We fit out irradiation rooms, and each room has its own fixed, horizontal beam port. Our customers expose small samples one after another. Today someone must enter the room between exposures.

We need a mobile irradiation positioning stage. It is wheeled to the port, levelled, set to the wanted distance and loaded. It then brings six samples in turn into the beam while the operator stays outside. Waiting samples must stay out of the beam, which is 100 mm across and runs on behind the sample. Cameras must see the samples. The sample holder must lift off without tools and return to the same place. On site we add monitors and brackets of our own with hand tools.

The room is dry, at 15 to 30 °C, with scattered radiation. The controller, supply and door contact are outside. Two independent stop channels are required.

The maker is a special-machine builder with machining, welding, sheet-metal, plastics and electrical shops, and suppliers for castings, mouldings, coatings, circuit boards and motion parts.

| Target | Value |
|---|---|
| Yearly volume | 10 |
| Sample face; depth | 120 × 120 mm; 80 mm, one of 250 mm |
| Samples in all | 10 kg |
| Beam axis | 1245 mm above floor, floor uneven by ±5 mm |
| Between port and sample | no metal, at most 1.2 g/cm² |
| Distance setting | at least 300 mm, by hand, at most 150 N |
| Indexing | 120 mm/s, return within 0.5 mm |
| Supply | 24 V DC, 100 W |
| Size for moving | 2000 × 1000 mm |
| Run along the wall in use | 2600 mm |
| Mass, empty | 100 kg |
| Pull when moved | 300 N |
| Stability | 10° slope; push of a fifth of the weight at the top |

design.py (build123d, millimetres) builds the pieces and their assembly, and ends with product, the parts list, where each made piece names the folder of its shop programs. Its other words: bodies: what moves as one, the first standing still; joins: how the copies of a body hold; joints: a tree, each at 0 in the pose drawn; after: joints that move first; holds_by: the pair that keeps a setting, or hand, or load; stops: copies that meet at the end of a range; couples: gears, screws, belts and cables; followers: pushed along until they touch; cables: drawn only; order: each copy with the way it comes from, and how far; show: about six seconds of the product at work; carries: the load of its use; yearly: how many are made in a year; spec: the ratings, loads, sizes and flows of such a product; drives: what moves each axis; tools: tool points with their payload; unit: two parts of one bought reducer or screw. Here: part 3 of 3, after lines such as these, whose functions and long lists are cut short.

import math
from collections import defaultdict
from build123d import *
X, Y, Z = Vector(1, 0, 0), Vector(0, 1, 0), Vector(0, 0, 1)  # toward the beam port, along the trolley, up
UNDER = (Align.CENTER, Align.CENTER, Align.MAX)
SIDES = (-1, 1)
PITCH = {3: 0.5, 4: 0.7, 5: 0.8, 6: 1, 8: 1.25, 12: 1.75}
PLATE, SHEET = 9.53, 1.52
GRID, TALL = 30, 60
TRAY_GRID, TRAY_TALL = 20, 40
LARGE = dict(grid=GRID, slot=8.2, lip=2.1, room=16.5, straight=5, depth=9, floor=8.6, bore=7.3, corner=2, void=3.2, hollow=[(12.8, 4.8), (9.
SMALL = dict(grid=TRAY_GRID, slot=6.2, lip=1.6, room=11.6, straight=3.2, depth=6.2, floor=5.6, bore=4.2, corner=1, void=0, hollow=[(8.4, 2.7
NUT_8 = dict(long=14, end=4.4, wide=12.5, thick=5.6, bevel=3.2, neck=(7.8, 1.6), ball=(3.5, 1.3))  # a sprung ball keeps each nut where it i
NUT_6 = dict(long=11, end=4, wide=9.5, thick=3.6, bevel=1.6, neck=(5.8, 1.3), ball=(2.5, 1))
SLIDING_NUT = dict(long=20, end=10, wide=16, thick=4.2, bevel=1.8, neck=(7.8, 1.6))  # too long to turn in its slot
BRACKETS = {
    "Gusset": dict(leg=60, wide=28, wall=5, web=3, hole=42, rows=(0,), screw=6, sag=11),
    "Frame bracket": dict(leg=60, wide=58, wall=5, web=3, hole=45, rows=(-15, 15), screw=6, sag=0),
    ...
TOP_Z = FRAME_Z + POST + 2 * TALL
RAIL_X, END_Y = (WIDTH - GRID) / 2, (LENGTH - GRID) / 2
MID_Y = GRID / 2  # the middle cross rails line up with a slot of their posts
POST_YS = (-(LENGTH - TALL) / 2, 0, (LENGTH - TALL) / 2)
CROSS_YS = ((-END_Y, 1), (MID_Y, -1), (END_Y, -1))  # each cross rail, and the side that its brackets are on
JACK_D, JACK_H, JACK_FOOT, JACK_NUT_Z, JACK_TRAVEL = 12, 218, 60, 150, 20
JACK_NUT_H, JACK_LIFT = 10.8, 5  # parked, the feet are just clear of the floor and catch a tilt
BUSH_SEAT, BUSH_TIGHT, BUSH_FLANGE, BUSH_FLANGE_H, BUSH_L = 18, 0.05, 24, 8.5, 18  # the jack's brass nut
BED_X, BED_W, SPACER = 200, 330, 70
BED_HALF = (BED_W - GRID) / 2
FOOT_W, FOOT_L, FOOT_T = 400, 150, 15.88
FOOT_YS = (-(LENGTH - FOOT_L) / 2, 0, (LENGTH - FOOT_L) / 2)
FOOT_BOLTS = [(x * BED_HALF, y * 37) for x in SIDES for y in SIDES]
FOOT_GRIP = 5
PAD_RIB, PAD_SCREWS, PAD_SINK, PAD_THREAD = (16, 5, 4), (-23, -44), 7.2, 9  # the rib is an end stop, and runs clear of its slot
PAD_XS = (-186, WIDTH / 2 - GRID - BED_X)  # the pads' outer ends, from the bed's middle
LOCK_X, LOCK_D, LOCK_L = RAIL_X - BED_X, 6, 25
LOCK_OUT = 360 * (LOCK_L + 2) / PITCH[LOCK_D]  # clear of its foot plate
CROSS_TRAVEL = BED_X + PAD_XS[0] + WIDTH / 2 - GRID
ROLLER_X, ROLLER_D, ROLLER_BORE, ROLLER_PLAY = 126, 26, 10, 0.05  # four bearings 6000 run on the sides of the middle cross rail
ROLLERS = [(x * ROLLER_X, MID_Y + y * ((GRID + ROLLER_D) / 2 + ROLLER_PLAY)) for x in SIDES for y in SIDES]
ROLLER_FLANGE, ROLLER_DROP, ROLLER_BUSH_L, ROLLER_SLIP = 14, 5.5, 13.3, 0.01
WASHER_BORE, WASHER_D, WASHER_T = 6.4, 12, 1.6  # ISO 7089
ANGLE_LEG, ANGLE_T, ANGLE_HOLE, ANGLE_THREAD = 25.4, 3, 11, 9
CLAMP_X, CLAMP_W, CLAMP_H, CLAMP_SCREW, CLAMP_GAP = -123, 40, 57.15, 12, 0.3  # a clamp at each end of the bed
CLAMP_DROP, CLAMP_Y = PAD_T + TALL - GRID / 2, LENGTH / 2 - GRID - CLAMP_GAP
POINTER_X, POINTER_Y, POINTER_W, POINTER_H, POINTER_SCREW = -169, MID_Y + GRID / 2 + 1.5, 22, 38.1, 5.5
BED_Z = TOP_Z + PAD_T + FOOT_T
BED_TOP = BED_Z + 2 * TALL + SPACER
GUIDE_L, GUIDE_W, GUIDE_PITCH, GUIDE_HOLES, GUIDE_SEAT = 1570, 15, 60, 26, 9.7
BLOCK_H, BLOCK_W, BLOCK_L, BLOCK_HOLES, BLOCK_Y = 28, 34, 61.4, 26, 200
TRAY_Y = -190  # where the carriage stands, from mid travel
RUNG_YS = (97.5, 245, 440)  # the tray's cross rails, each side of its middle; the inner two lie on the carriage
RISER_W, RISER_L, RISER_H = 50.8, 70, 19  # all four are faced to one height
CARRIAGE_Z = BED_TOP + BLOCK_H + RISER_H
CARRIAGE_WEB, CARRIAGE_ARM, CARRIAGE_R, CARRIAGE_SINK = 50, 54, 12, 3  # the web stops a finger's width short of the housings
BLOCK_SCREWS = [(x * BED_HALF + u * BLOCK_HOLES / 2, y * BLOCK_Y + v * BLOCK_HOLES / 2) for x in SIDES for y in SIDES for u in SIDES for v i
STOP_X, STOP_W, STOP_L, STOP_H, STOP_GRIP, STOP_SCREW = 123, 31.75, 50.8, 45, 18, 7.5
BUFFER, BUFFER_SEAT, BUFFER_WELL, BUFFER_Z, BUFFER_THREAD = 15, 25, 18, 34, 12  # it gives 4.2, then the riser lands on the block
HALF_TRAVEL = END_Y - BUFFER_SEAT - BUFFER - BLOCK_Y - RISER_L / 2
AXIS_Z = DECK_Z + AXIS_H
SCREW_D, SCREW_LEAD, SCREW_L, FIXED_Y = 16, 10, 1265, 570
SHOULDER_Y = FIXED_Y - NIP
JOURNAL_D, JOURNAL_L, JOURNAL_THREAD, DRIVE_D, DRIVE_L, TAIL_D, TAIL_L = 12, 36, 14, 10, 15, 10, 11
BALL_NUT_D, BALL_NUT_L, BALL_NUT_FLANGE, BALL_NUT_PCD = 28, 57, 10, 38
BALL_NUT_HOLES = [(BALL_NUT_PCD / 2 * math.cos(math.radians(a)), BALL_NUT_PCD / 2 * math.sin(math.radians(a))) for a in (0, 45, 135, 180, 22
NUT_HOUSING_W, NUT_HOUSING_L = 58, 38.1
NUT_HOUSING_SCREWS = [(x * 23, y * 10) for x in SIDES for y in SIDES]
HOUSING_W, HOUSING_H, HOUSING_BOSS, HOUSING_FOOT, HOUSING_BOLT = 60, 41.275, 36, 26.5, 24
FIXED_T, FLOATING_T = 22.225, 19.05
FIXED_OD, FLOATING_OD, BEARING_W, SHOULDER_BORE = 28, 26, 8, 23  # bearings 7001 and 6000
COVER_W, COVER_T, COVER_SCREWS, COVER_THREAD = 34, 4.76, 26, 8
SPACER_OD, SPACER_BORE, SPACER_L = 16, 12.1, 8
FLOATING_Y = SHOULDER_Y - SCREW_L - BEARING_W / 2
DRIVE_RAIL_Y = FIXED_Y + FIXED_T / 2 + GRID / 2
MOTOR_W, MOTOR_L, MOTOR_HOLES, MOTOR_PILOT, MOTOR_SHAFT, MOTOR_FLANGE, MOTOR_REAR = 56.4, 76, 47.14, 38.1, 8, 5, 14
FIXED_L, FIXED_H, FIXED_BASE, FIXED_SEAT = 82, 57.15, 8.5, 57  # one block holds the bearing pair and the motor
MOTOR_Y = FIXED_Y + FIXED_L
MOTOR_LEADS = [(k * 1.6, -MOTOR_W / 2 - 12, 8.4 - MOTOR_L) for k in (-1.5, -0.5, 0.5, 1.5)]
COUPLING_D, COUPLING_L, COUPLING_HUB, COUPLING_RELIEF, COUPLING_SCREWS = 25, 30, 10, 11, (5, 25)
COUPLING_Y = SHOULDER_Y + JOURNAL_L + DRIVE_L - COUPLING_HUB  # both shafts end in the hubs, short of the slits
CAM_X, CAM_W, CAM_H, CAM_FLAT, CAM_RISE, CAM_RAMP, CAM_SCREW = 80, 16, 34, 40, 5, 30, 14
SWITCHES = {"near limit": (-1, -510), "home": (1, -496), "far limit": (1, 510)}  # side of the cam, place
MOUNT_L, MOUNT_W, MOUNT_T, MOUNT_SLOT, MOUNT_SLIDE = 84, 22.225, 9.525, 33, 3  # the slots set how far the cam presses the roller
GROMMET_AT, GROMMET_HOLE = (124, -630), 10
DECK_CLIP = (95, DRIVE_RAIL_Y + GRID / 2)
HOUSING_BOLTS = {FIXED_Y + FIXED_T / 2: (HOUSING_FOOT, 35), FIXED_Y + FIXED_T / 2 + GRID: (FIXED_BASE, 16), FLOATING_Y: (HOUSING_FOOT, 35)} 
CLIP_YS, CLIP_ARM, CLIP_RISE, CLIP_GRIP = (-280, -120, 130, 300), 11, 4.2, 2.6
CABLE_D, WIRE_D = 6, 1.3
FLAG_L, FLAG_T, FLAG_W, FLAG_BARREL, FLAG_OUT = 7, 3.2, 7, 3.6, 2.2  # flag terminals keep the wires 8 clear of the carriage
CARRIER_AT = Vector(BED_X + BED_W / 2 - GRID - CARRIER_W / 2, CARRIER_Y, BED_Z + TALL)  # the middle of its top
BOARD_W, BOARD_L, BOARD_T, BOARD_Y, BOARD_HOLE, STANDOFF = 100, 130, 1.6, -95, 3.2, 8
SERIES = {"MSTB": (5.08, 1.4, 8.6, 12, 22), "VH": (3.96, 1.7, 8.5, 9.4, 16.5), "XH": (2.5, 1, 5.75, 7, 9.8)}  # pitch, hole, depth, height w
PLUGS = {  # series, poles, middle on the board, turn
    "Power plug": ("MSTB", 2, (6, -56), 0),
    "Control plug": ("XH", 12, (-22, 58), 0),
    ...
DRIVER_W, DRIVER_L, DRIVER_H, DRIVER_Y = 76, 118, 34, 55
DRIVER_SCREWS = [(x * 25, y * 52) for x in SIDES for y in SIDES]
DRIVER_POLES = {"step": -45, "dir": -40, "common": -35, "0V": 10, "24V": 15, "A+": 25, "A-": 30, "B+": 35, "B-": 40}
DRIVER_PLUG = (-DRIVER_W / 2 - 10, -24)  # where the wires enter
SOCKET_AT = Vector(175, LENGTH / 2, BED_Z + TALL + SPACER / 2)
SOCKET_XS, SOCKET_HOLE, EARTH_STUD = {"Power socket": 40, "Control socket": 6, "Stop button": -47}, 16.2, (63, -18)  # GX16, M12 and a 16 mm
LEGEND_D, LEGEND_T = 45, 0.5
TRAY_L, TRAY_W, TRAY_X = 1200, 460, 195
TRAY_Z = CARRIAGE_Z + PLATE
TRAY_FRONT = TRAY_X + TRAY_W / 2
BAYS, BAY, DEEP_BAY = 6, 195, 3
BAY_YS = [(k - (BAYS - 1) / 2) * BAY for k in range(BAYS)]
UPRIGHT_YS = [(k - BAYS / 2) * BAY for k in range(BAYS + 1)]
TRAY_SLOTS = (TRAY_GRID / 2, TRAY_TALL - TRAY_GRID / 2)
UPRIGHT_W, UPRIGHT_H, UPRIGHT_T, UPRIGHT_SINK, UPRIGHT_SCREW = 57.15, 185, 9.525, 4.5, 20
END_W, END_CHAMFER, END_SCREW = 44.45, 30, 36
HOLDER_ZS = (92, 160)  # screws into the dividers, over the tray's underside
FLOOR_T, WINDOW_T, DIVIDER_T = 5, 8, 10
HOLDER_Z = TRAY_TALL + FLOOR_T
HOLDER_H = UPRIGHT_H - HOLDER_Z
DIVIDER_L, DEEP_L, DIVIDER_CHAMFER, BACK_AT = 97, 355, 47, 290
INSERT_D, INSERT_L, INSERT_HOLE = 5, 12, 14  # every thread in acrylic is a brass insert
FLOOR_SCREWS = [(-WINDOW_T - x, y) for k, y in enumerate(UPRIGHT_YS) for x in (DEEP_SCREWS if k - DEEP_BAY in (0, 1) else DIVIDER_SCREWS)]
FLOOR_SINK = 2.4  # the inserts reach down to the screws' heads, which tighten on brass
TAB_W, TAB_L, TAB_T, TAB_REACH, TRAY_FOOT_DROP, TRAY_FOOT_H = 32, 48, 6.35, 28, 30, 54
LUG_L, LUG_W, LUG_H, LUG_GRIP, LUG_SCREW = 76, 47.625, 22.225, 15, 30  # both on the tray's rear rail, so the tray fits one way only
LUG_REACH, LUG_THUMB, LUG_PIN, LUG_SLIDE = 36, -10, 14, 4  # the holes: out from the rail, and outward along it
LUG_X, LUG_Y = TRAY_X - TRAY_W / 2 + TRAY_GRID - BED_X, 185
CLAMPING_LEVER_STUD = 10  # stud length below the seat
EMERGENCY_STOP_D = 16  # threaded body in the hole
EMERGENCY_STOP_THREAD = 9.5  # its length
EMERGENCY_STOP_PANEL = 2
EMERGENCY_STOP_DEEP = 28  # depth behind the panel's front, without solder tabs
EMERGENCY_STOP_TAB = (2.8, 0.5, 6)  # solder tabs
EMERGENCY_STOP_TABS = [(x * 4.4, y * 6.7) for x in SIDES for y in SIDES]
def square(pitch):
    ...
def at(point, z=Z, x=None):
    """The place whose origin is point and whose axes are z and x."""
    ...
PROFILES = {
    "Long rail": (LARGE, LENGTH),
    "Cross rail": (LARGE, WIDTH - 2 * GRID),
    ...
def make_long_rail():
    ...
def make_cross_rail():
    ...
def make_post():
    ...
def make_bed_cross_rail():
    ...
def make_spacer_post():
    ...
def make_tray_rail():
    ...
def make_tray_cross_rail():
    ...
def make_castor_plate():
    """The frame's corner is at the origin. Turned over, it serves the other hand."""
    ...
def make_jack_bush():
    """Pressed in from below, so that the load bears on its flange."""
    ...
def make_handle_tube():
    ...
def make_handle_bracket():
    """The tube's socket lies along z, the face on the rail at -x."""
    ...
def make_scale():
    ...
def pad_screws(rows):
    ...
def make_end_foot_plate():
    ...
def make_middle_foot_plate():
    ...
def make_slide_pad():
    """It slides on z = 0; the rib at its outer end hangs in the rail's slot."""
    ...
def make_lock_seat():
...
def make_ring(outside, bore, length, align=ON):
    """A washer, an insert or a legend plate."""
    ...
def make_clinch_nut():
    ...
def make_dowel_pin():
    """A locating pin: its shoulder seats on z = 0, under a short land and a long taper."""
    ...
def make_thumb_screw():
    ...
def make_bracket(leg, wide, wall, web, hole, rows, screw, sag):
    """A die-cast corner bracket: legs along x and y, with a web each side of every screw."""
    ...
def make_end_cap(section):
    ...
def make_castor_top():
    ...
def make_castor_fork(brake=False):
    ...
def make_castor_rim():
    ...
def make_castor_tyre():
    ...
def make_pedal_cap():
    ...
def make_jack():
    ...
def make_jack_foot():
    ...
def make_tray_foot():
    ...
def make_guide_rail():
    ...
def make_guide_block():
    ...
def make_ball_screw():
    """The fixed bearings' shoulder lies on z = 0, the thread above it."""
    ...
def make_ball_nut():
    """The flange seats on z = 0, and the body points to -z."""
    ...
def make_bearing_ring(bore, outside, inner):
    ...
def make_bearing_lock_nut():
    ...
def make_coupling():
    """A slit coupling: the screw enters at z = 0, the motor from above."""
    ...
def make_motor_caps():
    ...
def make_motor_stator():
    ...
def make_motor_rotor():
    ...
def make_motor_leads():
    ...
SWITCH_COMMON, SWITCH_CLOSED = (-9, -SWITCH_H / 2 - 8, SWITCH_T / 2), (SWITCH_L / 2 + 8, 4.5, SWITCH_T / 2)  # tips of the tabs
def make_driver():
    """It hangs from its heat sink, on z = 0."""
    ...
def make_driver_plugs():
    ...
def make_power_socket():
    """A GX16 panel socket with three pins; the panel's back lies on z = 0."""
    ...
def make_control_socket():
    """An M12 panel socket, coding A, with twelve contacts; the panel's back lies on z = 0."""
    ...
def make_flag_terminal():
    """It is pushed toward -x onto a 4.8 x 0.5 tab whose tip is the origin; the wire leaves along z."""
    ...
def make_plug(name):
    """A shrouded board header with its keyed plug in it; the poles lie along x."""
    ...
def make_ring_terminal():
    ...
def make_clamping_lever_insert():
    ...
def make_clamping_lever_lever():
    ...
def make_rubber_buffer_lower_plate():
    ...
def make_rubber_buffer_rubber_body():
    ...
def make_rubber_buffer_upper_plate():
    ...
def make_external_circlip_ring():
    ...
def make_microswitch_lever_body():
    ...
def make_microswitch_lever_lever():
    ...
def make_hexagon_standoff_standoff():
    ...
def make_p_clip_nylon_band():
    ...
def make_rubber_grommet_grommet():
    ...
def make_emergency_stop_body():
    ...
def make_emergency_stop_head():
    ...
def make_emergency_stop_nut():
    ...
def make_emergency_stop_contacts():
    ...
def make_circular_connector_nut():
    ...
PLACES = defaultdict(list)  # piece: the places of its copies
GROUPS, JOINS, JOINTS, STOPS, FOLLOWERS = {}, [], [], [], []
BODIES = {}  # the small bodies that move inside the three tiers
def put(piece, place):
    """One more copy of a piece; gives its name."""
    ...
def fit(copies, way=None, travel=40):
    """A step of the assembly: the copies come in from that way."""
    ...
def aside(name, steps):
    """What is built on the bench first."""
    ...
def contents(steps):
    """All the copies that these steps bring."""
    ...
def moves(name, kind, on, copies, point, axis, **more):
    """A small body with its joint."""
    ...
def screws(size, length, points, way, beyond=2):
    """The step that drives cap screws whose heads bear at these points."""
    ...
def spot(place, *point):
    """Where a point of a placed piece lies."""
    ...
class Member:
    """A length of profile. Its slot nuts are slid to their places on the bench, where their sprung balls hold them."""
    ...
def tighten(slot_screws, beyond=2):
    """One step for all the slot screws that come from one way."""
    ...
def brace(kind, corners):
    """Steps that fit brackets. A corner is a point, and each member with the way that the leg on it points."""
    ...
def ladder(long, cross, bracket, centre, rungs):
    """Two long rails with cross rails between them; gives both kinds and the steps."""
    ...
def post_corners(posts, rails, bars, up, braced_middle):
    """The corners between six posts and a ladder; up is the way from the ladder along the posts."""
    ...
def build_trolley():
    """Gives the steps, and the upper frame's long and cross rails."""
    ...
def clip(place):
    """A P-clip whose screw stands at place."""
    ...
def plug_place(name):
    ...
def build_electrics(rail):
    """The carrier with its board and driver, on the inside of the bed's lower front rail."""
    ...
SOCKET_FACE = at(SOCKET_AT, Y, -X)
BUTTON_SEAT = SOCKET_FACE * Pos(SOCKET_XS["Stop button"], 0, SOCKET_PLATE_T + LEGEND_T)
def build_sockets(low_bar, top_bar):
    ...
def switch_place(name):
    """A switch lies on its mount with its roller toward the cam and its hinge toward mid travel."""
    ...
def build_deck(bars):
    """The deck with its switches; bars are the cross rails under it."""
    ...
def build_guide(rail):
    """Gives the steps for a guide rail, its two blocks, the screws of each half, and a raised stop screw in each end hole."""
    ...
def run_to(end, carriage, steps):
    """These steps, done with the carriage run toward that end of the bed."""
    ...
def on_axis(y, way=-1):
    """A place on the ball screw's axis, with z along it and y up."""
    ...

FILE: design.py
def build_drive(tail_bar, drive_bar, carriage):
    """Gives the step that lays the spindle in loose, the steps that line it up with the carriage."""
    flange, fixed, tail = on_axis(TRAY_Y - NUT_HOUSING_L / 2), on_axis(SHOULDER_Y), SHOULDER_Y - SCREW_L
    screw, nut = put("Ball screw", fixed), put("Ball nut", flange)
    housing, flange_screws = put("Nut housing", flange), screws(5, 20, [spot(flange, x, y, BALL_NUT_FLANGE) for x, y in BALL_NUT_HOLES], -Y)
    pair = [[put(f"Thrust bearing {ring}", on_axis(SHOULDER_Y + k * BEARING_W, 1)) for ring in ("inner", "outer")] for k in (1, 0)]
    support = aside("fixed support", [
        fit(put("Fixed housing", on_axis(FIXED_Y))),
        *[fit(rings, -Y) for rings in pair],
        fit(put("Bearing cover", fixed), -Y),
        screws(3, 12, [spot(fixed, x, y, COVER_T) for x, y in square(COVER_SCREWS)], -Y),
    ])
    spacer = put("Bearing spacer", on_axis(SHOULDER_Y + 2 * BEARING_W, 1))
    lock = put("Bearing lock nut", on_axis(SHOULDER_Y + 2 * BEARING_W + SPACER_L, 1))
    floating = [put(f"Floating bearing {ring}", on_axis(tail)) for ring in ("inner", "outer")]
    circlip = put("Circlip", on_axis(tail - BEARING_W))
    JOINS.append([circlip, screw, "snap"])
    spindle = aside("spindle", [
        fit([screw, nut]), fit(housing, Y, SHOULDER_Y - TRAY_Y + 80), fit(support, Y, 70), fit(spacer, Y, FIXED_L), fit(lock, Y, FIXED_L), fit(floating, -Y), fit(circlip, -Y, 6),
        fit(put("Floating housing", on_axis(FLOATING_Y - FLOATING_T / 2)), -Y),
    ])
    # The nut housing is screwed to the carriage, and the flange's screws go in finger-tight. The fixed housing is bolted down with the nut run up to it,
    # and the flange is tightened at the far buffer, where the screw can't sag. The floating housing is bolted down last, with the tight nut run up to it.
    lined_up = [screws(5, 20, [(BED_X + x, TRAY_Y + y, TRAY_Z) for x, y in NUT_HOUSING_SCREWS], Z), flange_screws]
    carried = [nut, housing, *contents(lined_up)]
    for y, (grip, length) in HOUSING_BOLTS.items():
        end, bar = (1, drive_bar) if y > 0 else (-1, tail_bar)
        lined_up += run_to(end, carriage + carried, tighten([bar.screw((BED_X + x * HOUSING_BOLT, y, BED_TOP), Z, 6, length, SHEET + grip) for x in SIDES]))

    face = on_axis(MOTOR_Y, 1)
    motor = [put(f"Motor {part}", on_axis(MOTOR_Y)) for part in ("rotor", "stator", "caps", "leads")]
    coupling = put("Coupling", on_axis(COUPLING_Y, 1))
    grubs = [put("Set screw", Pos(BED_X, COUPLING_Y + y, AXIS_Z + d / 2 + 7.5)) for y, d in zip(COUPLING_SCREWS, (DRIVE_D, MOTOR_SHAFT))]
    unit = aside("motor", [fit(motor), fit(coupling, -Y), fit(grubs[1], Z, 12)])
    turning = [screw, pair[0][0], pair[1][0], floating[0], spacer, lock, circlip, coupling, *grubs, motor[0]]
    moves("spindle", "hinge", "bed", turning, fixed.position, Y)
    return fit(spindle, Z, 60), [
        *lined_up,
        {"put": [unit], "path": [Y * (MOTOR_Y - COUPLING_Y + 0.3), Z * 80]},
        screws(4, 14, [spot(face, x, y, MOTOR_FLANGE) for x, y in square(MOTOR_HOLES)], Y, MOTOR_L), fit(grubs[0], Z, 12),
    ], carried


def build_carriage():
    origin = Vector(BED_X, TRAY_Y, CARRIAGE_Z)
    risers = [put("Riser", at(origin + (x * BED_HALF, y * BLOCK_Y, -RISER_H), Z, X * x)) for x in SIDES for y in SIDES]
    plate, pins = put("Carriage plate", Pos(origin)), [put("Dowel pin", Pos(origin + p + Z * PLATE)) for p in lug_points(LUG_PIN)]
    JOINS.extend([pin, plate, "press"] for pin in pins)
    cam = origin + (CAM_X, 0, -CAM_H)
    table = aside("carriage plate", [fit(plate), fit(pins, Z), fit(put("Switch cam", Pos(cam)), -Z), screws(4, 40, [cam + Y * y * CAM_SCREW for y in SIDES], -Z)])
    return [
        fit(risers, Z), fit(table, Z, 60),
        screws(4, 30, [origin + (x, y, PLATE - CARRIAGE_SINK) for x, y in BLOCK_SCREWS], Z),
    ]


def build_feet(rails):
    """Three foot plates under the bed, each on two slide pads and a lock seat."""
    steps = []
    for y, (pad_y, _) in zip(FOOT_YS, CROSS_YS):
        plate = put("End foot plate" if y else "Middle foot plate", Pos(BED_X, y, BED_Z - FOOT_T))
        steps += [fit(plate, -Z), *tighten([rails[1 if u > 0 else -1].screw((BED_X + u, y + v, BED_Z), -Z, 6, 12, FOOT_GRIP) for u, v in FOOT_BOLTS])]
        steps.append(fit([put("Slide pad", at((BED_X + x, pad_y, TOP_Z), Z, X * side)) for side, x in zip(SIDES, PAD_XS)], -Z))
        steps.append(fit([put("Sunk screw M3x10", at((BED_X + u, v, TOP_Z + PAD_SINK / 2 - 1.12 * 3), -Z)) for u, v in pad_screws([pad_y])], -Z, 15))
        lock_seat = put("Lock seat", Pos(BED_X + LOCK_X, y, TOP_Z))
        JOINS.append([lock_seat, plate, "glue"])
        steps.append(fit(lock_seat, -Z, 15))
    return steps


def build_bed():
    """Gives the steps, and the copies that travel with the carriage."""
    low_rails, low_bars, steps = ladder("Long rail", "Bed cross rail", "Wide bracket", (BED_X, 0, BED_Z + TALL / 2), CROSS_YS)
    rails, bars, upper = ladder("Long rail", "Bed cross rail", "Wide bracket", (BED_X, 0, BED_TOP - TALL / 2), (*CROSS_YS, (FLOATING_Y, 1)))
    drive_bar = Member("Bed cross rail", (BED_X, DRIVE_RAIL_Y, BED_TOP - GRID / 2), X, Y)  # it lies flat
    upper.append(fit(drive_bar.loaded, Z))
    upper += brace("Small bracket", [(drive_bar.centre + (x * drive_bar.length / 2, y * GRID, 0), drive_bar, X * -x, rails[x], Y * y) for x in SIDES for y in SIDES])
    clips = [Vector(SOCKET_AT.X - x + CLIP_ARM, DRIVE_RAIL_Y + GRID / 2, BED_TOP - GRID) for x in SOCKET_XS.values()]
    upper += [fit([clip(at(p, -Z, X)) for p in clips], -Z), *tighten([drive_bar.screw(p, -Z, 4, 8, CLIP_GRIP) for p in clips])]
    clips = [at((BED_X + BED_W / 2 - GRID, y, BED_TOP - TALL + GRID / 2), -X, arm) for y, arm in ((GROMMET_AT[1] + CLIP_ARM, Y), *[(y, Z) for y in CLIP_YS])]
    upper += [fit([clip(place) for place in clips], -X), *tighten([rails[1].screw(place.position, -X, 4, 8, CLIP_GRIP) for place in clips])]

    steps += build_electrics(low_rails[1])
    posts = {(side, k): Member("Spacer post", (BED_X + side * BED_HALF, y, (BED_Z + BED_TOP) / 2), Z, Y) for side in SIDES for k, y in enumerate(POST_YS)}
    steps += [fit([post.loaded for post in posts.values()], Z), *brace("Small bracket", post_corners(posts, low_rails, low_bars, Z, False))]
    hanging = brace("Small bracket", post_corners(posts, rails, bars, -Z, False))  # these go on the upper level first, and are screwed to the posts last
    upper += [step for step in hanging if step["from"][2]]
    steps += [fit(aside("upper level", upper), Z), *[step for step in hanging if not step["from"][2]]]
    steps += [rail.cap(end) for rail in (*low_rails.values(), *rails.values()) for end in SIDES]
    steps += build_feet(low_rails) + build_sockets(low_bars[2], bars[2]) + build_deck([*bars, drive_bar])

    # The rear guide is the master, screwed down against a straight edge. The front one lies loose, and is screwed down behind the carriage as that is run along.
    guides, blocks, halves, stop_screws = zip(*[build_guide(rails[side]) for side in SIDES])
    carriage = build_carriage()
    running = contents([*blocks, *carriage])
    spindle, drive, carried = build_drive(bars[3], drive_bar, running)
    steps += [guides[0], *halves[0][-1], *halves[0][1], guides[1], *blocks, spindle, *carriage]
    for end in SIDES:
        steps += run_to(-end, running, halves[1][end])
    steps += stop_screws[0] + stop_screws[1] + drive
    for end, riser in zip(SIDES, ("Riser-3", "Riser-2")):
        place = at((BED_X - end * STOP_X, end * END_Y, BED_TOP), Z, X * -end)
        face = place * at((0, BUFFER_SEAT, BUFFER_Z), Y)
        buffer = [put(piece, face) for piece in ("Buffer face", "Buffer", "Buffer stud")]
        held = [bars[end + 1].screw(spot(place, x * STOP_SCREW, 0), Z, 6, 25, STOP_GRIP) for x in SIDES]
        steps += [fit(put("Stop block", place), Z), *tighten(held, STOP_H), fit(buffer, Y * -end, 25)]
        STOPS.append({"joint": "index", "at": end * HALF_TRAVEL - TRAY_Y, "between": [riser, buffer[0]]})
    return steps, running + carried


def hang(piece, corner, way, screw):
    """The steps that screw an angle under a foot plate; its short leg points that way."""
    heads = [corner + way * ANGLE_HOLE + (side * screw, 0, -ANGLE_T) for side in SIDES]
    return [fit(put(piece, at(corner, Z.cross(way), way)), way), screws(4, 10, heads, -Z)]


def build_rollers():
    """Four rollers that keep the bed square to the trolley wherever it is pushed, and the pointer beside them."""
    steps, origin = [], Vector(BED_X, 0, BED_Z - FOOT_T)
    for k, point in enumerate(ROLLERS, 1):
        top = origin + point
        hub = top - Z * ROLLER_DROP
        rings = [put(f"Roller {ring}", at(hub, -Z)) for ring in ("inner", "outer")]
        moves(f"roller {k}", "hinge", "bed", rings[1:], hub, Z)
        steps.append(fit(aside(f"roller {k}", [fit(put("Roller bush", at(top, -Z))), fit(rings, -Z)]), Y * math.copysign(1, point[1] - MID_Y), FOOT_L / 2))
        steps += [fit(put("Washer M6", at(hub - Z * BEARING_W, -Z)), -Z, 2 * TALL), screws(6, 25, [hub - Z * (BEARING_W + WASHER_T)], -Z, 2 * TALL)]
    return steps + hang("Pointer", origin + (POINTER_X, POINTER_Y), Y, POINTER_SCREW)


def build_clamps(bars):
    """At each end of the bed a lever draws an angle against the trolley's cross rail: at any setting, and over the trolley's middle for wheeling.

    Gives the steps and the sliding nuts.
    """
    steps, nuts = [], []
    for k, end in enumerate(SIDES, 1):
        corner, way = Vector(BED_X + CLAMP_X, end * CLAMP_Y, BED_Z - FOOT_T), Y * -end
        stud = corner - Z * CLAMP_DROP
        nuts.append(put("Sliding nut", at(stud - way * (CLAMP_GAP + LARGE["lip"]), way, X)))
        bars[end + 1].nuts.append(nuts[-1])
        lever = [put(piece, at(stud + way * ANGLE_T, way, X if end < 0 else -Z)) for piece in ("Clamping stud", "Clamping lever")]  # both swing between forward and down
        moves(f"clamp {k}", "screw", "bed", lever, stud, way, pitch=PITCH[6], range=[0, 90])
        steps += [*hang("Clamp angle", corner, way, CLAMP_SCREW), fit(lever, way, CLAMPING_LEVER_STUD + 3)]
    return steps, nuts


def build_locks(rail):
    """Three screws that bolt the bed to nuts in the front rail, at its front stop. They are taken out to draw it back."""
    locks = [rail.screw((BED_X + LOCK_X, y, TOP_Z), Z, LOCK_D, LOCK_L, BED_Z - TOP_Z) for y in FOOT_YS]
    for k, (lock, y) in enumerate(zip(locks, FOOT_YS), 1):
        moves(f"lock {k}", "screw", "trolley", [lock[0]], (BED_X + LOCK_X, y, BED_Z), Z, pitch=PITCH[LOCK_D], range=[0, LOCK_OUT], comes_out=True)
    return tighten(locks)


def build_holders(origin):
    """The clear floor with its dividers; origin is the middle of the tray's lower front edge."""
    steps = [fit(put("Bay floor", Pos(origin + Z * TRAY_TALL)))]
    walls = [put("Deep divider" if k - DEEP_BAY in (0, 1) else "Divider", at(origin + (-WINDOW_T, y + DIVIDER_T / 2, HOLDER_Z), -Y, X)) for k, y in enumerate(UPRIGHT_YS)]
    with_inserts = []
    for wall, y in zip(walls, UPRIGHT_YS):
        front = [put("Insert", at(origin + (-WINDOW_T, y, z), X)) for z in HOLDER_ZS]
        below = [put("Insert", at(origin + (*p, TRAY_TALL + FLOOR_SINK), -Z)) for p in FLOOR_SCREWS if p[1] == y]
        JOINS.extend([insert, wall, "press"] for insert in front + below)  # pressed in hot
        with_inserts.append(aside(f"{wall} with inserts", [fit(wall), fit(front, X, 15), fit(below, -Z, 15)]))
    from_below = [put("Button screw", at(origin + (x, y, TRAY_TALL + FLOOR_SINK), -Z)) for x, y in FLOOR_SCREWS]
    back = put("Bay back", at(origin + (-2 * WINDOW_T - BACK_AT, BAY_YS[DEEP_BAY], HOLDER_Z), X, Y))
    JOINS.extend([back, wall, "glue"] for wall in walls[DEEP_BAY : DEEP_BAY + 2])
    return aside("holders", [*steps, fit(with_inserts, Z), fit(from_below, -Z, 20), fit(back, Z, HOLDER_H + 5)])

def build_tray():
    centre, origin = Vector(TRAY_X, TRAY_Y, TRAY_Z + TRAY_TALL / 2), Vector(TRAY_FRONT, TRAY_Y, TRAY_Z)
    last = (TRAY_L - TRAY_GRID) / 2
    rungs = [(-last, 1), *sorted((side * y, side) for y in RUNG_YS for side in SIDES), (last, -1)]
    rails, bars, steps = ladder("Tray rail", "Tray cross rail", "Tray bracket", centre, rungs)
    steps += [rails[-1].cap(end) for end in SIDES]
    for side, piece in zip(SIDES, ("Tray lug", "Slotted lug")):
        place = at((BED_X + LUG_X, TRAY_Y + side * LUG_Y, TRAY_Z), Z, -Y)
        steps += [fit(put(piece, place), X), *tighten([rails[-1].screw(spot(place, x * LUG_SCREW, 0, TRAY_SLOTS[0]), X, 4, 20, LUG_GRIP) for x in SIDES], LUG_W)]

    steps.append(fit(build_holders(origin), Z))
    steps.append(fit([put("Plain window", at(origin + (-WINDOW_T, y, HOLDER_Z), X, Y)) for y in BAY_YS], X))
    grip, uprights, held, heads = UPRIGHT_T - UPRIGHT_SINK, [], [], []
    for k, y in enumerate(UPRIGHT_YS):
        piece, end = {0: ("Near upright", -1), BAYS: ("Far upright", 1)}.get(k, ("Upright", 0))
        low, high = upright_holes(end)
        uprights.append(put(piece, at(origin + Y * y, X, Y)))
        held += [rails[1].screw(origin + (0, y + u, z), X, 4, 10, grip) for u, z in low]
        heads += [origin + (grip, y + u, z) for u, z in high]
    steps += [fit(uprights, X), *tighten(held), screws(4, 25, heads, X)]

    for end, bar, piece in ((-1, bars[0], "Near end plate"), (1, bars[-1], "Far end plate")):
        corner = origin + (UPRIGHT_T, end * TRAY_L / 2, 0)
        steps += [fit(put(piece, at(corner, Y * end, X * -end)), Y * end), *tighten([bar.screw(corner + (-END_SCREW, 0, z), Y * end, 4, 10, grip) for z in TRAY_SLOTS])]
        for member, x in ((bar, rails[-1].centre.X + 30), (rails[1], rails[1].centre.X)):
            root = Vector(x, bar.centre.Y, TRAY_Z)
            stud = root + Y * end * TAB_REACH
            steps += [fit(put("Foot tab", at(root - Z * TAB_T, Z, X * end)), -Z), *tighten([member.screw(root, -Z, 4, 12, TAB_T)])]
            steps += [fit(put("Tray foot", Pos(stud - Z * TRAY_FOOT_DROP)), -Z), fit(put("Nut M6", Pos(stud)), Z, 30)]
    return steps


trolley_steps, top_rails, top_bars = build_trolley()
bed_steps, carriage_copies = build_bed()
clamp_steps, clamp_nuts = build_clamps(top_bars)
bed_steps = [fit(aside("bed", bed_steps), Z), *build_locks(top_rails[1]), *build_rollers(), *clamp_steps]
thumb_screws = [put("Thumb screw", Pos(BED_X + x, TRAY_Y + y, TRAY_Z + LUG_H)) for x, y in lug_points(LUG_THUMB)]
tray_steps = [fit(aside("tray", build_tray()), Z), fit(thumb_screws, Z)]
carriage_copies += contents(tray_steps)
moving = {copy for copies in (carriage_copies, *BODIES.values()) for copy in copies}
bed_copies = clamp_nuts + [copy for copy in contents(bed_steps) if copy not in moving]




def cable(d, colour, *corners):
    """A cable in the bed: straight runs, with a bend of 3.5 diameters at each corner."""
    ways = [(b - a).normalized() for a, b in zip(corners, corners[1:])]
    through = [(corners[0], ways[0])]
    for corner, u, v in zip(corners[1:], ways, ways[1:]):
        back = 3.5 * d * math.tan(math.radians(u.get_angle(v)) / 2)
        through += [(corner - u * back, u), (corner + v * back, v)]
    return {"d": d, "finish": f"{colour} plastic", "through": [["bed", *mark] for mark in (*through, (corners[-1], ways[-1]))]}


def way_points(*points):
    """Points that are measured from the middle of the bed's top."""
    return [Vector(BED_X, 0, BED_TOP) + point for point in points]


def into_plug(name, rise, pole=0):
    """The last two points of a wire that enters a board's plug from above; pole counts from the middle."""
    pitch, *_, high = SERIES[PLUGS[name][0]]
    return [spot(plug_place(name), pole * pitch, 0, high + z) for z in (rise, 0)]


def into_driver(pole, x):
    """The last three points of a wire that comes down at x, behind the carrier."""
    end = CARRIER_AT + (DRIVER_PLUG[0] + 1, DRIVER_Y + DRIVER_POLES[pole], DRIVER_PLUG[1] - SHEET)
    return [Vector(x, end.Y, CARRIER_AT.Z), Vector(x, end.Y, end.Z), end]


def switch_wires(name, end, way):
    """From the terminals on a switch's common and normally closed tabs into the end of a cable: one along the deck, one over the mount."""
    place, side = switch_place(name), SWITCHES[name][0]
    common, closed = spot(place * Pos(SWITCH_COMMON), 0, -FLAG_OUT) - Z * FLAG_W / 2, spot(place * Pos(SWITCH_CLOSED), FLAG_OUT, 0) + Z * FLAG_W / 2
    past, wires = math.copysign(HALF_TRAVEL + MOUNT_L / 2 + 8, end.Y), []
    for k, colour, start, bend in ((1, "brown", common, common - Z * 9), (-1, "blue", closed, closed + Z * 5)):
        core = end + (X * side + X.cross(way) * k) * WIRE_D * 0.6
        wires.append(cable(WIRE_D, colour, start, bend, Vector(bend.X, past, bend.Z), core - way * 12, core))
    return wires


def build_wiring():
    power, control, stop = [spot(SOCKET_FACE, x, 0, -behind) for x, behind in zip(SOCKET_XS.values(), (12, 13, 52))]
    cables = []
    for (x, y), colour in zip(EMERGENCY_STOP_TABS, ("brown", "blue", "black", "white")):
        tab, core = spot(BUTTON_SEAT, x, y, -EMERGENCY_STOP_DEEP - EMERGENCY_STOP_TAB[2]), stop + Vector(-x, 0, y) / 5
        cables.append(cable(WIRE_D, colour, tab, tab - Y * 5, core + Y * 5, core))
    for start, plug, colour, rise in ((power + Z * 1.9, "Power plug", "black", 35), (control, "Control plug", "grey", 40), (stop, "Stop plug", "grey", 40)):
        x, z = start.X - BED_X, -GRID - CLIP_RISE
        cables.append(cable(CABLE_D, colour, start, Vector(start.X, SOCKET_AT.Y - 70, start.Z), *way_points((x, DRIVE_RAIL_Y + 70, z), (x, DRIVE_RAIL_Y - 40, z)), *into_plug(plug, rise)))
    pin, lug = power - Z * 3.8, spot(SOCKET_FACE, *EARTH_STUD) + (17, -2.2, 0)
    cables.append(cable(2, "green", pin, pin - Y * 16, lug + (23, -26, 0), lug + X * 23, lug))

    for plug, d, x, poles in (("Motor rail plug", 2, -12, {"24V": "red", "0V": "black"}), ("Step plug", WIRE_D, 0, {"common": "black", "dir": "yellow", "step": "white"})):
        for k, (pole, colour) in enumerate(poles.items()):
            over, start = into_plug(plug, 10, k - (len(poles) - 1) / 2)
            down = into_driver(pole, BED_X + x + 3 * k)
            cables.append(cable(d, colour, start, over, Vector(down[0].X, over.Y, over.Z), *down))
    for lead, (pole, colour) in zip(MOTOR_LEADS, {"A+": "black", "A-": "green", "B+": "red", "B-": "blue"}.items()):
        start = spot(on_axis(MOTOR_Y), *lead)
        cables.append(cable(1.5, colour, start, start - Z * 40, *into_driver(pole, start.X)))

    x, z = BED_W / 2 - GRID - CLIP_RISE, GRID / 2 - TALL - CLIP_ARM  # through the clips on the front rail
    y = GROMMET_AT[1]
    loop = [(*GROMMET_AT, 4), (*GROMMET_AT, -8), (x, y, -32), (x, y, -65), (100, y - 35, -92), (100, y - 35, -140), (100, -450, -98)]
    run = [(x, CLIP_YS[0] - 50, z), (x, -90, z), (x - 35, -20, z - 14), (x - 35, 45, z - 14), (x, 105, z), (x, CLIP_YS[-1] + 50, z)]
    near = way_points(*loop, *run)
    x, y, z = DECK_CLIP[0] - CLIP_ARM, DECK_CLIP[1], SHEET + CLIP_RISE
    far = way_points((x, y - 15, z), (x, y + 55, z), (x, y + 55, -TALL))
    cables += [cable(CABLE_D, "light grey", *near, *into_plug("Near switch plug", 40)), cable(CABLE_D, "light grey", *far, *into_plug("Far switch plug", 40))]
    return cables + switch_wires("near limit", near[0], -Z) + switch_wires("home", near[0], -Z) + switch_wires("far limit", far[0], Y)


def copies(piece, shape):
    return [place * shape for place in PLACES[piece]]


if __name__ == "__main__":
    assembly = Compound(children=[
        *copies("Long rail", make_long_rail()),  # Long rail
        *copies("Cross rail", make_cross_rail()),  # Cross rail
        *copies("Post", make_post()),  # Post
        *copies("Bed cross rail", make_bed_cross_rail()),  # Bed cross rail
        *copies("Spacer post", make_spacer_post()),  # Spacer post
        *copies("Tray rail", make_tray_rail()),  # Tray rail
        *copies("Tray cross rail", make_tray_cross_rail()),  # Tray cross rail
        *copies("Handle tube", make_handle_tube()),  # Handle tube
        *copies("Clamp angle", make_clamp_angle()),  # Clamp angle
        *copies("Pointer", make_pointer()),  # Pointer
        *copies("Castor plate", make_castor_plate()),  # Castor plate
        *copies("End foot plate", make_end_foot_plate()),  # End foot plate
        *copies("Middle foot plate", make_middle_foot_plate()),  # Middle foot plate
        *copies("Fixed housing", make_fixed_housing()),  # Fixed housing
        *copies("Floating housing", make_floating_housing()),  # Floating housing
        *copies("Bearing cover", make_bearing_cover()),  # Bearing cover
        *copies("Switch mount", make_switch_mount()),  # Switch mount
        *copies("Carriage plate", make_carriage_plate()),  # Carriage plate
        *copies("Riser", make_riser()),  # Riser
        *copies("Nut housing", make_nut_housing()),  # Nut housing
        *copies("Tray lug", make_tray_lug()),  # Tray lug
        *copies("Slotted lug", make_slotted_lug()),  # Slotted lug
        *copies("Foot tab", make_foot_tab()),  # Foot tab
        *copies("Upright", make_upright()),  # Upright
        *copies("Near upright", make_near_upright()),  # Near upright
        *copies("Far upright", make_far_upright()),  # Far upright
        *copies("Near end plate", make_near_end_plate()),  # Near end plate
        *copies("Far end plate", make_far_end_plate()),  # Far end plate
        *copies("Jack bush", make_jack_bush()),  # Jack bush
        *copies("Lock seat", make_lock_seat()),  # Lock seat
        *copies("Handle bracket", make_handle_bracket()),  # Handle bracket
        *copies("Stop block", make_stop_block()),  # Stop block
        *copies("Deck", make_deck()),  # Deck
        *copies("Carrier", make_carrier()),  # Carrier
        *copies("Socket plate", make_socket_plate()),  # Socket plate
        *copies("Scale", make_scale()),  # Scale
        *copies("Stop collar", make_stop_collar()),  # Stop collar
        *copies("Bearing spacer", make_bearing_spacer()),  # Bearing spacer
        *copies("Roller bush", make_roller_bush()),  # Roller bush
        *copies("Slide pad", make_slide_pad()),  # Slide pad
        *copies("Switch cam", make_switch_cam()),  # Switch cam
        *copies("Panel", make_panel()),  # Panel
        *copies("Plain window", make_plain_window()),  # Plain window
        *copies("Bay back", make_bay_back()),  # Bay back
        *copies("Divider", make_divider()),  # Divider
        *copies("Deep divider", make_deep_divider()),  # Deep divider
        *copies("Bay floor", make_bay_floor()),  # Bay floor
        *copies("Interlock board", make_interlock_board()),  # Interlock board
        *copies("Screw M3x5", make_cap_screw(3, 5)),  # Screw M3x5
        *copies("Screw M3x8", make_cap_screw(3, 8)),  # Screw M3x8
        *copies("Screw M3x12", make_cap_screw(3, 12)),  # Screw M3x12
        *copies("Screw M3x16", make_cap_screw(3, 16)),  # Screw M3x16
        *copies("Screw M4x8", make_cap_screw(4, 8)),  # Screw M4x8
        *copies("Screw M4x10", make_cap_screw(4, 10)),  # Screw M4x10
        *copies("Screw M4x12", make_cap_screw(4, 12)),  # Screw M4x12
        *copies("Screw M4x14", make_cap_screw(4, 14)),  # Screw M4x14
        *copies("Screw M4x16", make_cap_screw(4, 16)),  # Screw M4x16
        *copies("Screw M4x20", make_cap_screw(4, 20)),  # Screw M4x20
        *copies("Screw M4x25", make_cap_screw(4, 25)),  # Screw M4x25
        *copies("Screw M4x30", make_cap_screw(4, 30)),  # Screw M4x30
        *copies("Screw M4x40", make_cap_screw(4, 40)),  # Screw M4x40
        *copies("Screw M5x20", make_cap_screw(5, 20)),  # Screw M5x20
        *copies("Screw M6x12", make_cap_screw(6, 12)),  # Screw M6x12
        *copies("Screw M6x16", make_cap_screw(6, 16)),  # Screw M6x16
        *copies("Screw M6x25", make_cap_screw(6, 25)),  # Screw M6x25
        *copies("Screw M6x35", make_cap_screw(6, 35)),  # Screw M6x35
        *copies("Screw M6x40", make_cap_screw(6, 40)),  # Screw M6x40
        *copies("Screw M8x12", make_cap_screw(8, 12)),  # Screw M8x12
        *copies("Sunk screw M3x10", make_sunk_screw(3, 10)),  # Sunk screw M3x10
        *copies("Button screw", make_button_screw()),  # Button screw
        *copies("Set screw", make_set_screw()),  # Set screw
        *copies("Earth nut", make_earth_nut()),  # Earth nut
        *copies("Nut M6", make_hex_nut(6, 10, 5.2)),  # Nut M6
        *copies("Jack nut", make_hex_nut(JACK_D, 18, JACK_NUT_H)),  # Jack nut
        *copies("Bearing lock nut", make_bearing_lock_nut()),  # Bearing lock nut
        *copies("Clinch nut", make_clinch_nut()),  # Clinch nut
        *copies("Dowel pin", make_dowel_pin()),  # Dowel pin
        *copies("Washer M6", make_ring(WASHER_D, WASHER_BORE, WASHER_T)),  # Washer M6
        *copies("Insert", make_ring(INSERT_D, 4, INSERT_L, UNDER)),  # Insert
        *copies("Slot 8 nut M6", make_slot_nut(6, **NUT_8)),  # Slot 8 nut M6
        *copies("Slot 8 nut M4", make_slot_nut(4, **NUT_8)),  # Slot 8 nut M4
        *copies("Slot 6 nut M4", make_slot_nut(4, **NUT_6)),  # Slot 6 nut M4
        *copies("Thumb screw", make_thumb_screw()),  # Thumb screw
        *copies("Standoff", make_hexagon_standoff_standoff()),  # Standoff
        *copies("Gusset", make_bracket(**BRACKETS["Gusset"])),  # Gusset
        *copies("Frame bracket", make_bracket(**BRACKETS["Frame bracket"])),  # Frame bracket
        *copies("Wide bracket", make_bracket(**BRACKETS["Wide bracket"])),  # Wide bracket
        *copies("Small bracket", make_bracket(**BRACKETS["Small bracket"])),  # Small bracket
        *copies("Tray bracket", make_bracket(**BRACKETS["Tray bracket"])),  # Tray bracket
        *copies("End cap", make_end_cap(LARGE)),  # End cap
        *copies("Tray end cap", make_end_cap(SMALL)),  # Tray end cap
        *copies("Sliding nut", make_slot_nut(6, **SLIDING_NUT)),  # Sliding nut
        *copies("Clamping stud", make_clamping_lever_insert()),  # Clamping stud
        *copies("Clamping lever", make_clamping_lever_lever()),  # Clamping lever
        *copies("Roller inner", make_bearing_ring(ROLLER_BORE, ROLLER_D, True)),  # Roller inner
        *copies("Roller outer", make_bearing_ring(ROLLER_BORE, ROLLER_D, False)),  # Roller outer
        *copies("Castor top", make_castor_top()),  # Castor top
        *copies("Castor fork", make_castor_fork()),  # Castor fork
        *copies("Castor rim", make_castor_rim()),  # Castor rim
        *copies("Castor tyre", make_castor_tyre()),  # Castor tyre
        *copies("Brake castor top", make_castor_top()),  # Brake castor top
        *copies("Brake castor fork", make_castor_fork(brake=True)),  # Brake castor fork
        *copies("Brake castor rim", make_castor_rim()),  # Brake castor rim
        *copies("Brake castor tyre", make_castor_tyre()),  # Brake castor tyre
        *copies("Pedal cap", make_pedal_cap()),  # Pedal cap
        *copies("Jack", make_jack()),  # Jack
        *copies("Jack foot", make_jack_foot()),  # Jack foot
        *copies("Tray foot", make_tray_foot()),  # Tray foot
        *copies("Guide rail", make_guide_rail()),  # Guide rail
        *copies("Guide block", make_guide_block()),  # Guide block
        *copies("Ball screw", make_ball_screw()),  # Ball screw
        *copies("Ball nut", make_ball_nut()),  # Ball nut
        *copies("Thrust bearing inner", make_bearing_ring(JOURNAL_D, FIXED_OD, True)),  # Thrust bearing inner
        *copies("Thrust bearing outer", make_bearing_ring(JOURNAL_D, FIXED_OD, False)),  # Thrust bearing outer
        *copies("Floating bearing inner", make_bearing_ring(TAIL_D, FLOATING_OD, True)),  # Floating bearing inner
        *copies("Floating bearing outer", make_bearing_ring(TAIL_D, FLOATING_OD, False)),  # Floating bearing outer
        *copies("Circlip", make_external_circlip_ring()),  # Circlip
        *copies("Coupling", make_coupling()),  # Coupling
        *copies("Motor caps", make_motor_caps()),  # Motor caps
        *copies("Motor stator", make_motor_stator()),  # Motor stator
        *copies("Motor rotor", make_motor_rotor()),  # Motor rotor
        *copies("Motor leads", make_motor_leads()),  # Motor leads
        *copies("Buffer face", make_rubber_buffer_upper_plate()),  # Buffer face
        *copies("Buffer", make_rubber_buffer_rubber_body()),  # Buffer
        *copies("Buffer stud", make_rubber_buffer_lower_plate()),  # Buffer stud
        *copies("Switch body", make_microswitch_lever_body()),  # Switch body
        *copies("Switch lever", make_microswitch_lever_lever()),  # Switch lever
        *copies("Flag terminal", make_flag_terminal()),  # Flag terminal
        *copies("Stepper driver", make_driver()),  # Stepper driver
        *copies("Driver plugs", make_driver_plugs()),  # Driver plugs
        *copies("Power plug", make_plug("Power plug")),  # Power plug
        *copies("Control plug", make_plug("Control plug")),  # Control plug
        *copies("Motor rail plug", make_plug("Motor rail plug")),  # Motor rail plug
        *copies("Near switch plug", make_plug("Near switch plug")),  # Near switch plug
        *copies("Far switch plug", make_plug("Far switch plug")),  # Far switch plug
        *copies("Step plug", make_plug("Step plug")),  # Step plug
        *copies("Stop plug", make_plug("Stop plug")),  # Stop plug
        *copies("Power socket", make_power_socket()),  # Power socket
        *copies("Control socket", make_control_socket()),  # Control socket
        *copies("Socket nut", make_hex_nut(16, 18, 2)),  # Socket nut
        *copies("Control socket nut", make_circular_connector_nut()),  # Control socket nut
        *copies("Stop button", make_emergency_stop_body()),  # Stop button
        *copies("Stop button head", make_emergency_stop_head()),  # Stop button head
        *copies("Stop button nut", make_emergency_stop_nut()),  # Stop button nut
        *copies("Stop button contacts", make_emergency_stop_contacts()),  # Stop button contacts
        *copies("Stop button legend", make_ring(LEGEND_D, SOCKET_HOLE, LEGEND_T)),  # Stop button legend
        *copies("Earth terminal", make_ring_terminal()),  # Earth terminal
        *copies("Cable clip", make_p_clip_nylon_band()),  # Cable clip
        *copies("Grommet", make_rubber_grommet_grommet()),  # Grommet
    ])


# ---------------------------------------------------------------- product


def made(material, finish, *names, **more):
    return {name: {"folder": name.lower().replace(" ", "_"), "material": material, "finish": finish, **more} for name in names}


def bought(name, material, finish, grams, *threads, **more):
    return {"bought": name, "material": material, "finish": finish, "grams": grams, **({"threads": threads} if threads else {}), **more}


def thread(size, start, end, male=False, pitch=None):
    return {"male": male, "d": size, "pitch": pitch or PITCH[size], "from": start, "to": end}


def slot_nut(name, size, shape, grams):
    return bought(name, "mild steel", "zinc steel", grams, thread(size, Z * shape["neck"][1], -Z * shape["thick"]))


def castor(kind, name):
    return {
        f"{kind} top": bought(name, "mild steel", "zinc steel", 290),
        f"{kind} fork": bought(name, "mild steel", "zinc steel", 480),
        f"{kind} rim": bought(name, "mild steel", "chrome", 260),
        f"{kind} tyre": bought(name, "rubber", "#9b9ba3 rubber", 240),
    }


BRAKE_CASTOR = "swivel castor with brake, 150 x 38 grey rubber, plate 110 x 90, 80 kg"
GUIDE = f"profile rail and carriage 15, standard, {GUIDE_L} long, two carriages, 11.4 kN"
BALL_SCREW = f"ball screw and nut 16 x 10, thread {SCREW_L} long, 10.8 kN"
MOTOR = "NEMA stepper motor 23, 56 x 76, D shaft 8, 1.9 N m, 2.8 A"
DRIVER = "stepper driver module 24 V 4.2 A, step and direction, plug-in terminals"
SWITCH = "lever microswitch V3, roller lever 25 mm, 5 A 250 V"
THRUST_BEARING = "angular contact ball bearing 7001, sealed, 12 x 28 x 8, matched face to face (DF), light preload"
RUBBER_BUFFER = "rubber buffer mount 15 x 15 M4, stud 10 mm and tapped hole"
LEVER = f"adjustable clamping lever M6 x {CLAMPING_LEVER_STUD}, lever 45 mm, zinc"
JACK = "levelling foot, swivel steel base 60, M12 x 195, 400 kg"
CONTROL_SOCKET = "circular connector M12 A, 12 pins, panel, rear mount, 30 V, 1.5 A"
STOP_BUTTON = "emergency stop button 16 mm, 30 mm head, twist release, 2 NC"
FREED = {"clamp 1": 90, "clamp 2": 90, **{f"lock {k}": LOCK_OUT for k in (1, 2, 3)}}
ON_JACKS = {f"{joint} {k}": way * 360 * JACK_LIFT / PITCH[JACK_D] for joint, way in (("jack", -1), ("jack foot", 1)) for k in (1, 2, 3, 4)}
IN_BEAM = [-y - TRAY_Y for y in BAY_YS]  # the index that brings each bay to the beam, at mid length

product = {
    "name": "Radiation irradiation positioning stage",
    "yearly": 10,
    "pieces": {
        **made("aluminium 6063-T6", "anodised aluminium", *PROFILES, "Handle tube", "Clamp angle", "Pointer"),
        **made("aluminium 6061-T6", "aluminium", "Castor plate", "End foot plate", "Middle foot plate", "Fixed housing", "Floating housing", "Bearing cover", "Slotted lug",
               "Switch mount", "Carriage plate", "Riser", "Nut housing", "Tray lug", "Foot tab", "Upright", "Near upright", "Far upright", "Near end plate", "Far end plate"),
        **made("brass C360", "brass", "Jack bush", threads=[thread(JACK_D, Z * 0, Z * BUSH_L)]),
        **made("brass C360", "brass", "Lock seat"),
        **made("aluminium 6061-T6", "black anodised", "Handle bracket", "Stop block"),
        **made("aluminium 5052-H32", "aluminium", "Deck", "Carrier", "Socket plate"),
        **made("stainless steel 304", "stainless steel", "Scale", "Stop collar", "Bearing spacer", "Roller bush"),
        **made("acetal (POM)", "white plastic", "Slide pad"),
        **made("acetal (POM)", "black plastic", "Switch cam"),
        **made("ABS V0", "black plastic", "Panel"),
        **made("acrylic", "clear", "Plain window", "Bay back", "Divider", "Deep divider", "Bay floor"),
        **made("FR4", "green", "Interlock board"),
        **{name: {"bought": name.replace("Screw", "ISO4762"), "finish": "zinc steel"} for name in PLACES if name.startswith("Screw")},
        "Sunk screw M3x10": {"bought": "ISO10642 M3x10", "finish": "zinc steel"},
        "Button screw": {"bought": "ISO7380 M4x12", "finish": "zinc steel"},
        "Set screw": {"bought": "ISO4026 M4x8"},  # on the shafts' flats, with threadlocker
        "Earth nut": {"bought": "ISO10511 M4"},
        "Nut M6": {"bought": "ISO4032 M6"},
        "Jack nut": {"bought": "ISO4032 M12"},
        "Bearing lock nut": bought("ball screw lock nut M12x1, 19 square, 8 thick, with set screw and brass pad", "steel", "blackened steel", 15, thread(JOURNAL_D, Z * 0, Z * 8, pitch=1)),
        "Clinch nut": {"bought": "CLINCH M4"},
        "Dowel pin": bought("shouldered locating pin, head 8 x 10 with 30 degree taper, press shank 6 x 9", "stainless steel 420", "ground steel", 4.5),
        "Washer M6": {"bought": "ISO7089 M6"},
        "Insert": {"bought": f"INSERT M4x{INSERT_L}"},
        "Slot 8 nut M6": slot_nut("T-slot nut for profile 30, slot 8, M6, with spring ball, steel", 6, NUT_8, 6.3),
        "Slot 8 nut M4": slot_nut("T-slot nut for profile 30, slot 8, M4, with spring ball, steel", 4, NUT_8, 7.2),
        "Slot 6 nut M4": slot_nut("T-slot nut for profile 20, slot 6, M4, with spring ball, steel", 4, NUT_6, 2.9),
        "Thumb screw": bought("knurled thumb screw M6 x 30, with collar, head 24 x 15", "stainless steel 303", "stainless steel", 31.5, thread(6, Z * 0, Z * -30, True)),
        "Standoff": bought("hexagon standoff M3 x 8, female-female, 5.5 across flats, brass", "brass", "brass", 1.41, *[thread(3, Z * end, Z * STANDOFF / 2) for end in (0, STANDOFF)]),
        "Gusset": bought("die-cast gusset bracket 60 x 60 x 28 for profile 30", "die-cast aluminium", "aluminium", 56),
        "Frame bracket": bought("die-cast corner bracket 60 x 60 x 58 for profile 30", "die-cast aluminium", "aluminium", 145),
        "Wide bracket": bought("die-cast corner bracket 30 x 30 x 58 for profile 30", "die-cast aluminium", "aluminium", 50),
        "Small bracket": bought("die-cast corner bracket 30 x 30 x 28 for profile 30", "die-cast aluminium", "aluminium", 24),
        "Tray bracket": bought("die-cast corner bracket 28 x 28 x 38 for profile 20", "die-cast aluminium", "aluminium", 25),
        "End cap": bought("end cap for profile 30 x 60", "PA6", "black plastic", 6),
        "Tray end cap": bought("end cap for profile 20 x 40", "PA6", "black plastic", 3),
        "Sliding nut": slot_nut("sliding T-slot nut for profile 30, slot 8, M6, 20 long", 6, SLIDING_NUT, 10.7),
        "Clamping stud": bought(LEVER, "mild steel", "blackened steel", 7.6, thread(6, Z * 0, Z * -CLAMPING_LEVER_STUD, True)),
        "Clamping lever": bought(LEVER, "zinc die casting", "black powder coat", 28),
        "Roller inner": {"bought": "BEARING 6000"},
        "Roller outer": {"bought": "BEARING 6000"},
        **castor("Castor", "swivel castor, 150 x 38 grey rubber, plate 110 x 90, 80 kg"),
        **castor("Brake castor", BRAKE_CASTOR),
        "Pedal cap": bought(BRAKE_CASTOR, "PVC", "black plastic", 15),
        "Jack": bought(JACK, "mild steel", "zinc steel", 175, thread(JACK_D, Z * 25, Z * JACK_H, True)),
        "Jack foot": bought(JACK, "mild steel", "zinc steel", 95),
        "Tray foot": bought("levelling foot, fixed steel base 28, M6 x 40, 50 kg", "mild steel", "zinc steel", 28, thread(6, Z * 14, Z * TRAY_FOOT_H, True)),
        "Guide rail": bought(GUIDE, "bearing steel", "dark grey steel", 2276),
        "Guide block": bought(GUIDE, "bearing steel", "ground steel", 180, *[thread(4, (x, y, BLOCK_H), (x, y, BLOCK_H - 5)) for x, y in square(BLOCK_HOLES)]),
        "Ball screw": bought(BALL_SCREW, "bearing steel", "bright steel", 1880, thread(JOURNAL_D, Z * -JOURNAL_L, Z * (JOURNAL_THREAD - JOURNAL_L), True, 1)),
        "Ball nut": bought(BALL_SCREW, "bearing steel", "grey steel", 241),
        "Thrust bearing inner": bought(THRUST_BEARING, "bearing steel", "ground steel", 7),
        "Thrust bearing outer": bought(THRUST_BEARING, "bearing steel", "ground steel", 15),
        "Floating bearing inner": {"bought": "BEARING 6000"},
        "Floating bearing outer": {"bought": "BEARING 6000"},
        "Circlip": bought("shaft circlip DIN 471 10 x 1, groove 9.6 x 1.1", "spring steel", "blackened spring steel", 0.427),
        "Coupling": bought("flexible slit coupling 25 x 30, bores 8 and 10, 4 N m", "aluminium", "aluminium", 32, *[thread(4, (0, COUPLING_D / 2, z), (0, DRIVE_D / 2, z)) for z in COUPLING_SCREWS]),
        "Motor caps": bought(MOTOR, "die-cast aluminium", "aluminium", 106),
        "Motor stator": bought(MOTOR, "laminated steel", "black paint", 660),
        "Motor rotor": bought(MOTOR, "steel", "ground steel", 284),
        "Motor leads": bought(MOTOR, "copper wire in pvc", "red plastic", 0.4),
        "Buffer face": bought(RUBBER_BUFFER, "zinc steel", "zinc steel", 2.3, thread(4, Z * BUFFER, Z * (BUFFER - 4))),
        "Buffer": bought(RUBBER_BUFFER, "rubber, 55 shore a", "black rubber", 2.4, flexible=True),
        "Buffer stud": bought(RUBBER_BUFFER, "mild steel", "zinc steel", 2.9, thread(4, Z * 0, Z * -10, True)),
        "Switch body": bought(SWITCH, "pbt", "black plastic", 6.1),
        "Switch lever": bought(SWITCH, "stainless steel 304", "stainless steel", 0.84),
        "Flag terminal": bought("insulated crimp flag receptacle 4.8 x 0.5, 0.25-0.75 mm2", "brass", "red plastic", 0.6),
        "Stepper driver": bought(DRIVER, "aluminium", "black paint", 260, *[thread(4, (x, y, 0), (x, y, -8)) for x, y in DRIVER_SCREWS]),
        "Driver plugs": bought(DRIVER, "PA6", "green plastic", 15),
        **{name: bought(f"{series} board header with its plug, {poles} poles", "PA6", "green plastic" if series == "MSTB" else "white plastic", round(0.1 * poles * SERIES[series][0] ** 2, 1))
           for name, (series, poles, *_) in PLUGS.items()},
        "Power socket": bought("GX aviation connector, 16 mm panel socket, 3 pins, 125 V, 7 A", "zinc alloy", "nickel", 12, thread(16, Z * 0, Z * 11.5, True, 1)),
        "Control socket": bought(CONTROL_SOCKET, "brass", "nickel", 20.7, thread(16, Z * 0, Z * 10, True, 1.5)),
        "Control socket nut": bought(CONTROL_SOCKET, "brass", "nickel", 2.8, thread(16, Z * 2, Z * 5, pitch=1.5)),
        "Socket nut": bought("hex lock nut M16x1, 18 across flats, 2 high", "brass", "nickel", 1.3, thread(16, Z * 0, Z * 2, pitch=1)),
        "Stop button": bought(STOP_BUTTON, "pa6", "black plastic", 5, thread(EMERGENCY_STOP_D, Z * -EMERGENCY_STOP_THREAD, Z * -0.5, True, 1)),
        "Stop button head": bought(STOP_BUTTON, "pa6", "red plastic", 6),
        "Stop button nut": bought(STOP_BUTTON, "pa6", "grey plastic", 1.5, thread(EMERGENCY_STOP_D, Z * -5.9, Z * -EMERGENCY_STOP_PANEL, pitch=1)),
        "Stop button contacts": bought(STOP_BUTTON, "pa6", "grey plastic", 5),
        "Stop button legend": bought("blank yellow legend disc 45 for a 16 mm hole", "PVC", "yellow plastic", 1),
        "Earth terminal": bought("crimp ring terminal M4, 0.5-1.5 mm2", "copper, tinned", "tin", 0.6),
        "Cable clip": bought("nylon P-clip 6 mm, 10 wide, M4, black", "pa6", "black plastic", 0.65, flexible=True),
        "Grommet": bought("rubber grommet for a 10 mm hole, 10 x 7, 1.5 mm panel", "rubber", "black rubber", 0.68, flexible=True),
    },
    "bodies": {"trolley": [], "bed": bed_copies, "carriage": carriage_copies, **BODIES},
    "joins": JOINS,
    "joints": [
        {"name": "cross", "type": "slide", "on": "trolley", "moves": "bed", "at": (BED_X, MID_Y, TOP_Z), "axis": X, "range": [-CROSS_TRAVEL, 0], "after": FREED, "holds_by": [clamp_nuts[0], top_bars[0].name]},
        {"name": "index", "type": "slide", "on": "bed", "moves": "carriage", "at": (BED_X, TRAY_Y, AXIS_Z), "axis": Y, "range": [-HALF_TRAVEL - TRAY_Y, HALF_TRAVEL - TRAY_Y]},
        *JOINTS,
    ],
    "stops": [
        *STOPS,
        {"joint": "cross", "at": 0, "between": ["Slide pad-4", top_rails[1].name]},
        {"joint": "cross", "at": -CROSS_TRAVEL, "between": ["Slide pad-3", top_rails[-1].name]},
    ],
    "couples": [{"follows": "spindle", "drive": "index", "ratio": -360 / SCREW_LEAD, "between": ["Ball screw-1", "Ball nut-1"], "unit": True}],
    "followers": FOLLOWERS,
    # 0.62 N m at 720 rpm and 0.94 N m while speeding up, through a 10 mm lead at 90%. Stalled at 1.9 N m, it pushes 1070 N into a stop.
    "drives": [{"joint": "index", "by": ["Motor stator-1", "Motor rotor-1"], "rated": 350, "peak": 530, "speed": 120, "brake": False}],
    "tools": [{"on": "Bay floor-1", "at": (TRAY_FRONT - DIVIDER_L / 2, TRAY_Y + BAY_YS[DEEP_BAY], TRAY_Z + HOLDER_Z), "payload_kg": 10}],
    "carries": [{"on": ["Bay floor-1"], "newtons": 100}],

    # Supply: 24 V, 4.2 A from the control room's cabinet, through the power socket and the power cable to J1 and a 4 A fuse.
    # Motor rail: 24 V, 3 A through the force-guided relays K1 and K2 in series, J3 and a red and a black wire to the driver. It charges through
    #   a fusible 4.7 ohm (5 A at most), which opens if the rail is shorted, until K3 bridges that. The surge diode and the bulk capacitor sit on this
    #   rail, so they stay with a braking motor.
    # Stop: each coil, 15 mA from a 0.5 A fuse, returns by a channel of its own through the stop button on the bed (four-core cable, J7), J2, and the
    #   cabinet's stop button and the room's door contact. The axis has no guard: an open door, a button or a pulled plug cuts it. The relays hold
    #   themselves, and only the cabinet's reset button picks them up again, if neither has welded. SAFE and LIVE on J2 report the relays and the rail.
    # Motor: 2.8 A a phase from the driver's A and B poles through four wires. It has no brake, encoder or fan.
    # Step, direction and common: control socket, twelve-core control cable, J2, J6, three wires to the driver.
    # Near limit and home switch: two wires each, the pale four-core cable, J4. Far limit switch: two wires, its cable, J5. All three open when
    #   pressed and report through J2. The limits also carry the coils' holding current, so an overrun cuts the drive; reset is held to back off.
    # Earth: from the power socket to its own stud on the socket plate.
    "cables": build_wiring(),
    "order": [*[{"group": name[1:], "steps": steps} for name, steps in GROUPS.items()], *trolley_steps, *bed_steps, *tray_steps],
    "show": [
        {"move": {**ON_JACKS, **FREED}, "seconds": 0.5},
        {"move": {"cross": -300}, "seconds": 0.8},
        {"move": {"cross": 0}, "seconds": 0.8},
        {"move": dict.fromkeys(FREED, 0), "seconds": 0.3},
        *[{"move": {"index": index}, "seconds": 0.6} for index in reversed(IN_BEAM)],
        {"move": {"index": 0}, "seconds": 1},
    ],
    "spec": {
        "grams": 80000,
        "volts": 24,
        "watts": 100,
        "loads": [{"joint": "index", "newtons": 1070}, {"on": "Handle tube-1", "newtons": 300, "way": Y}],
        "mates": [["Fixed housing-1", "NEMA 23"]],
        "work": [{"drive": "index", "by": "motor", "out": "index", "travel": (BAYS - 1) * BAY + 20, "newtons": 60, "rated": 350}],
    },
}
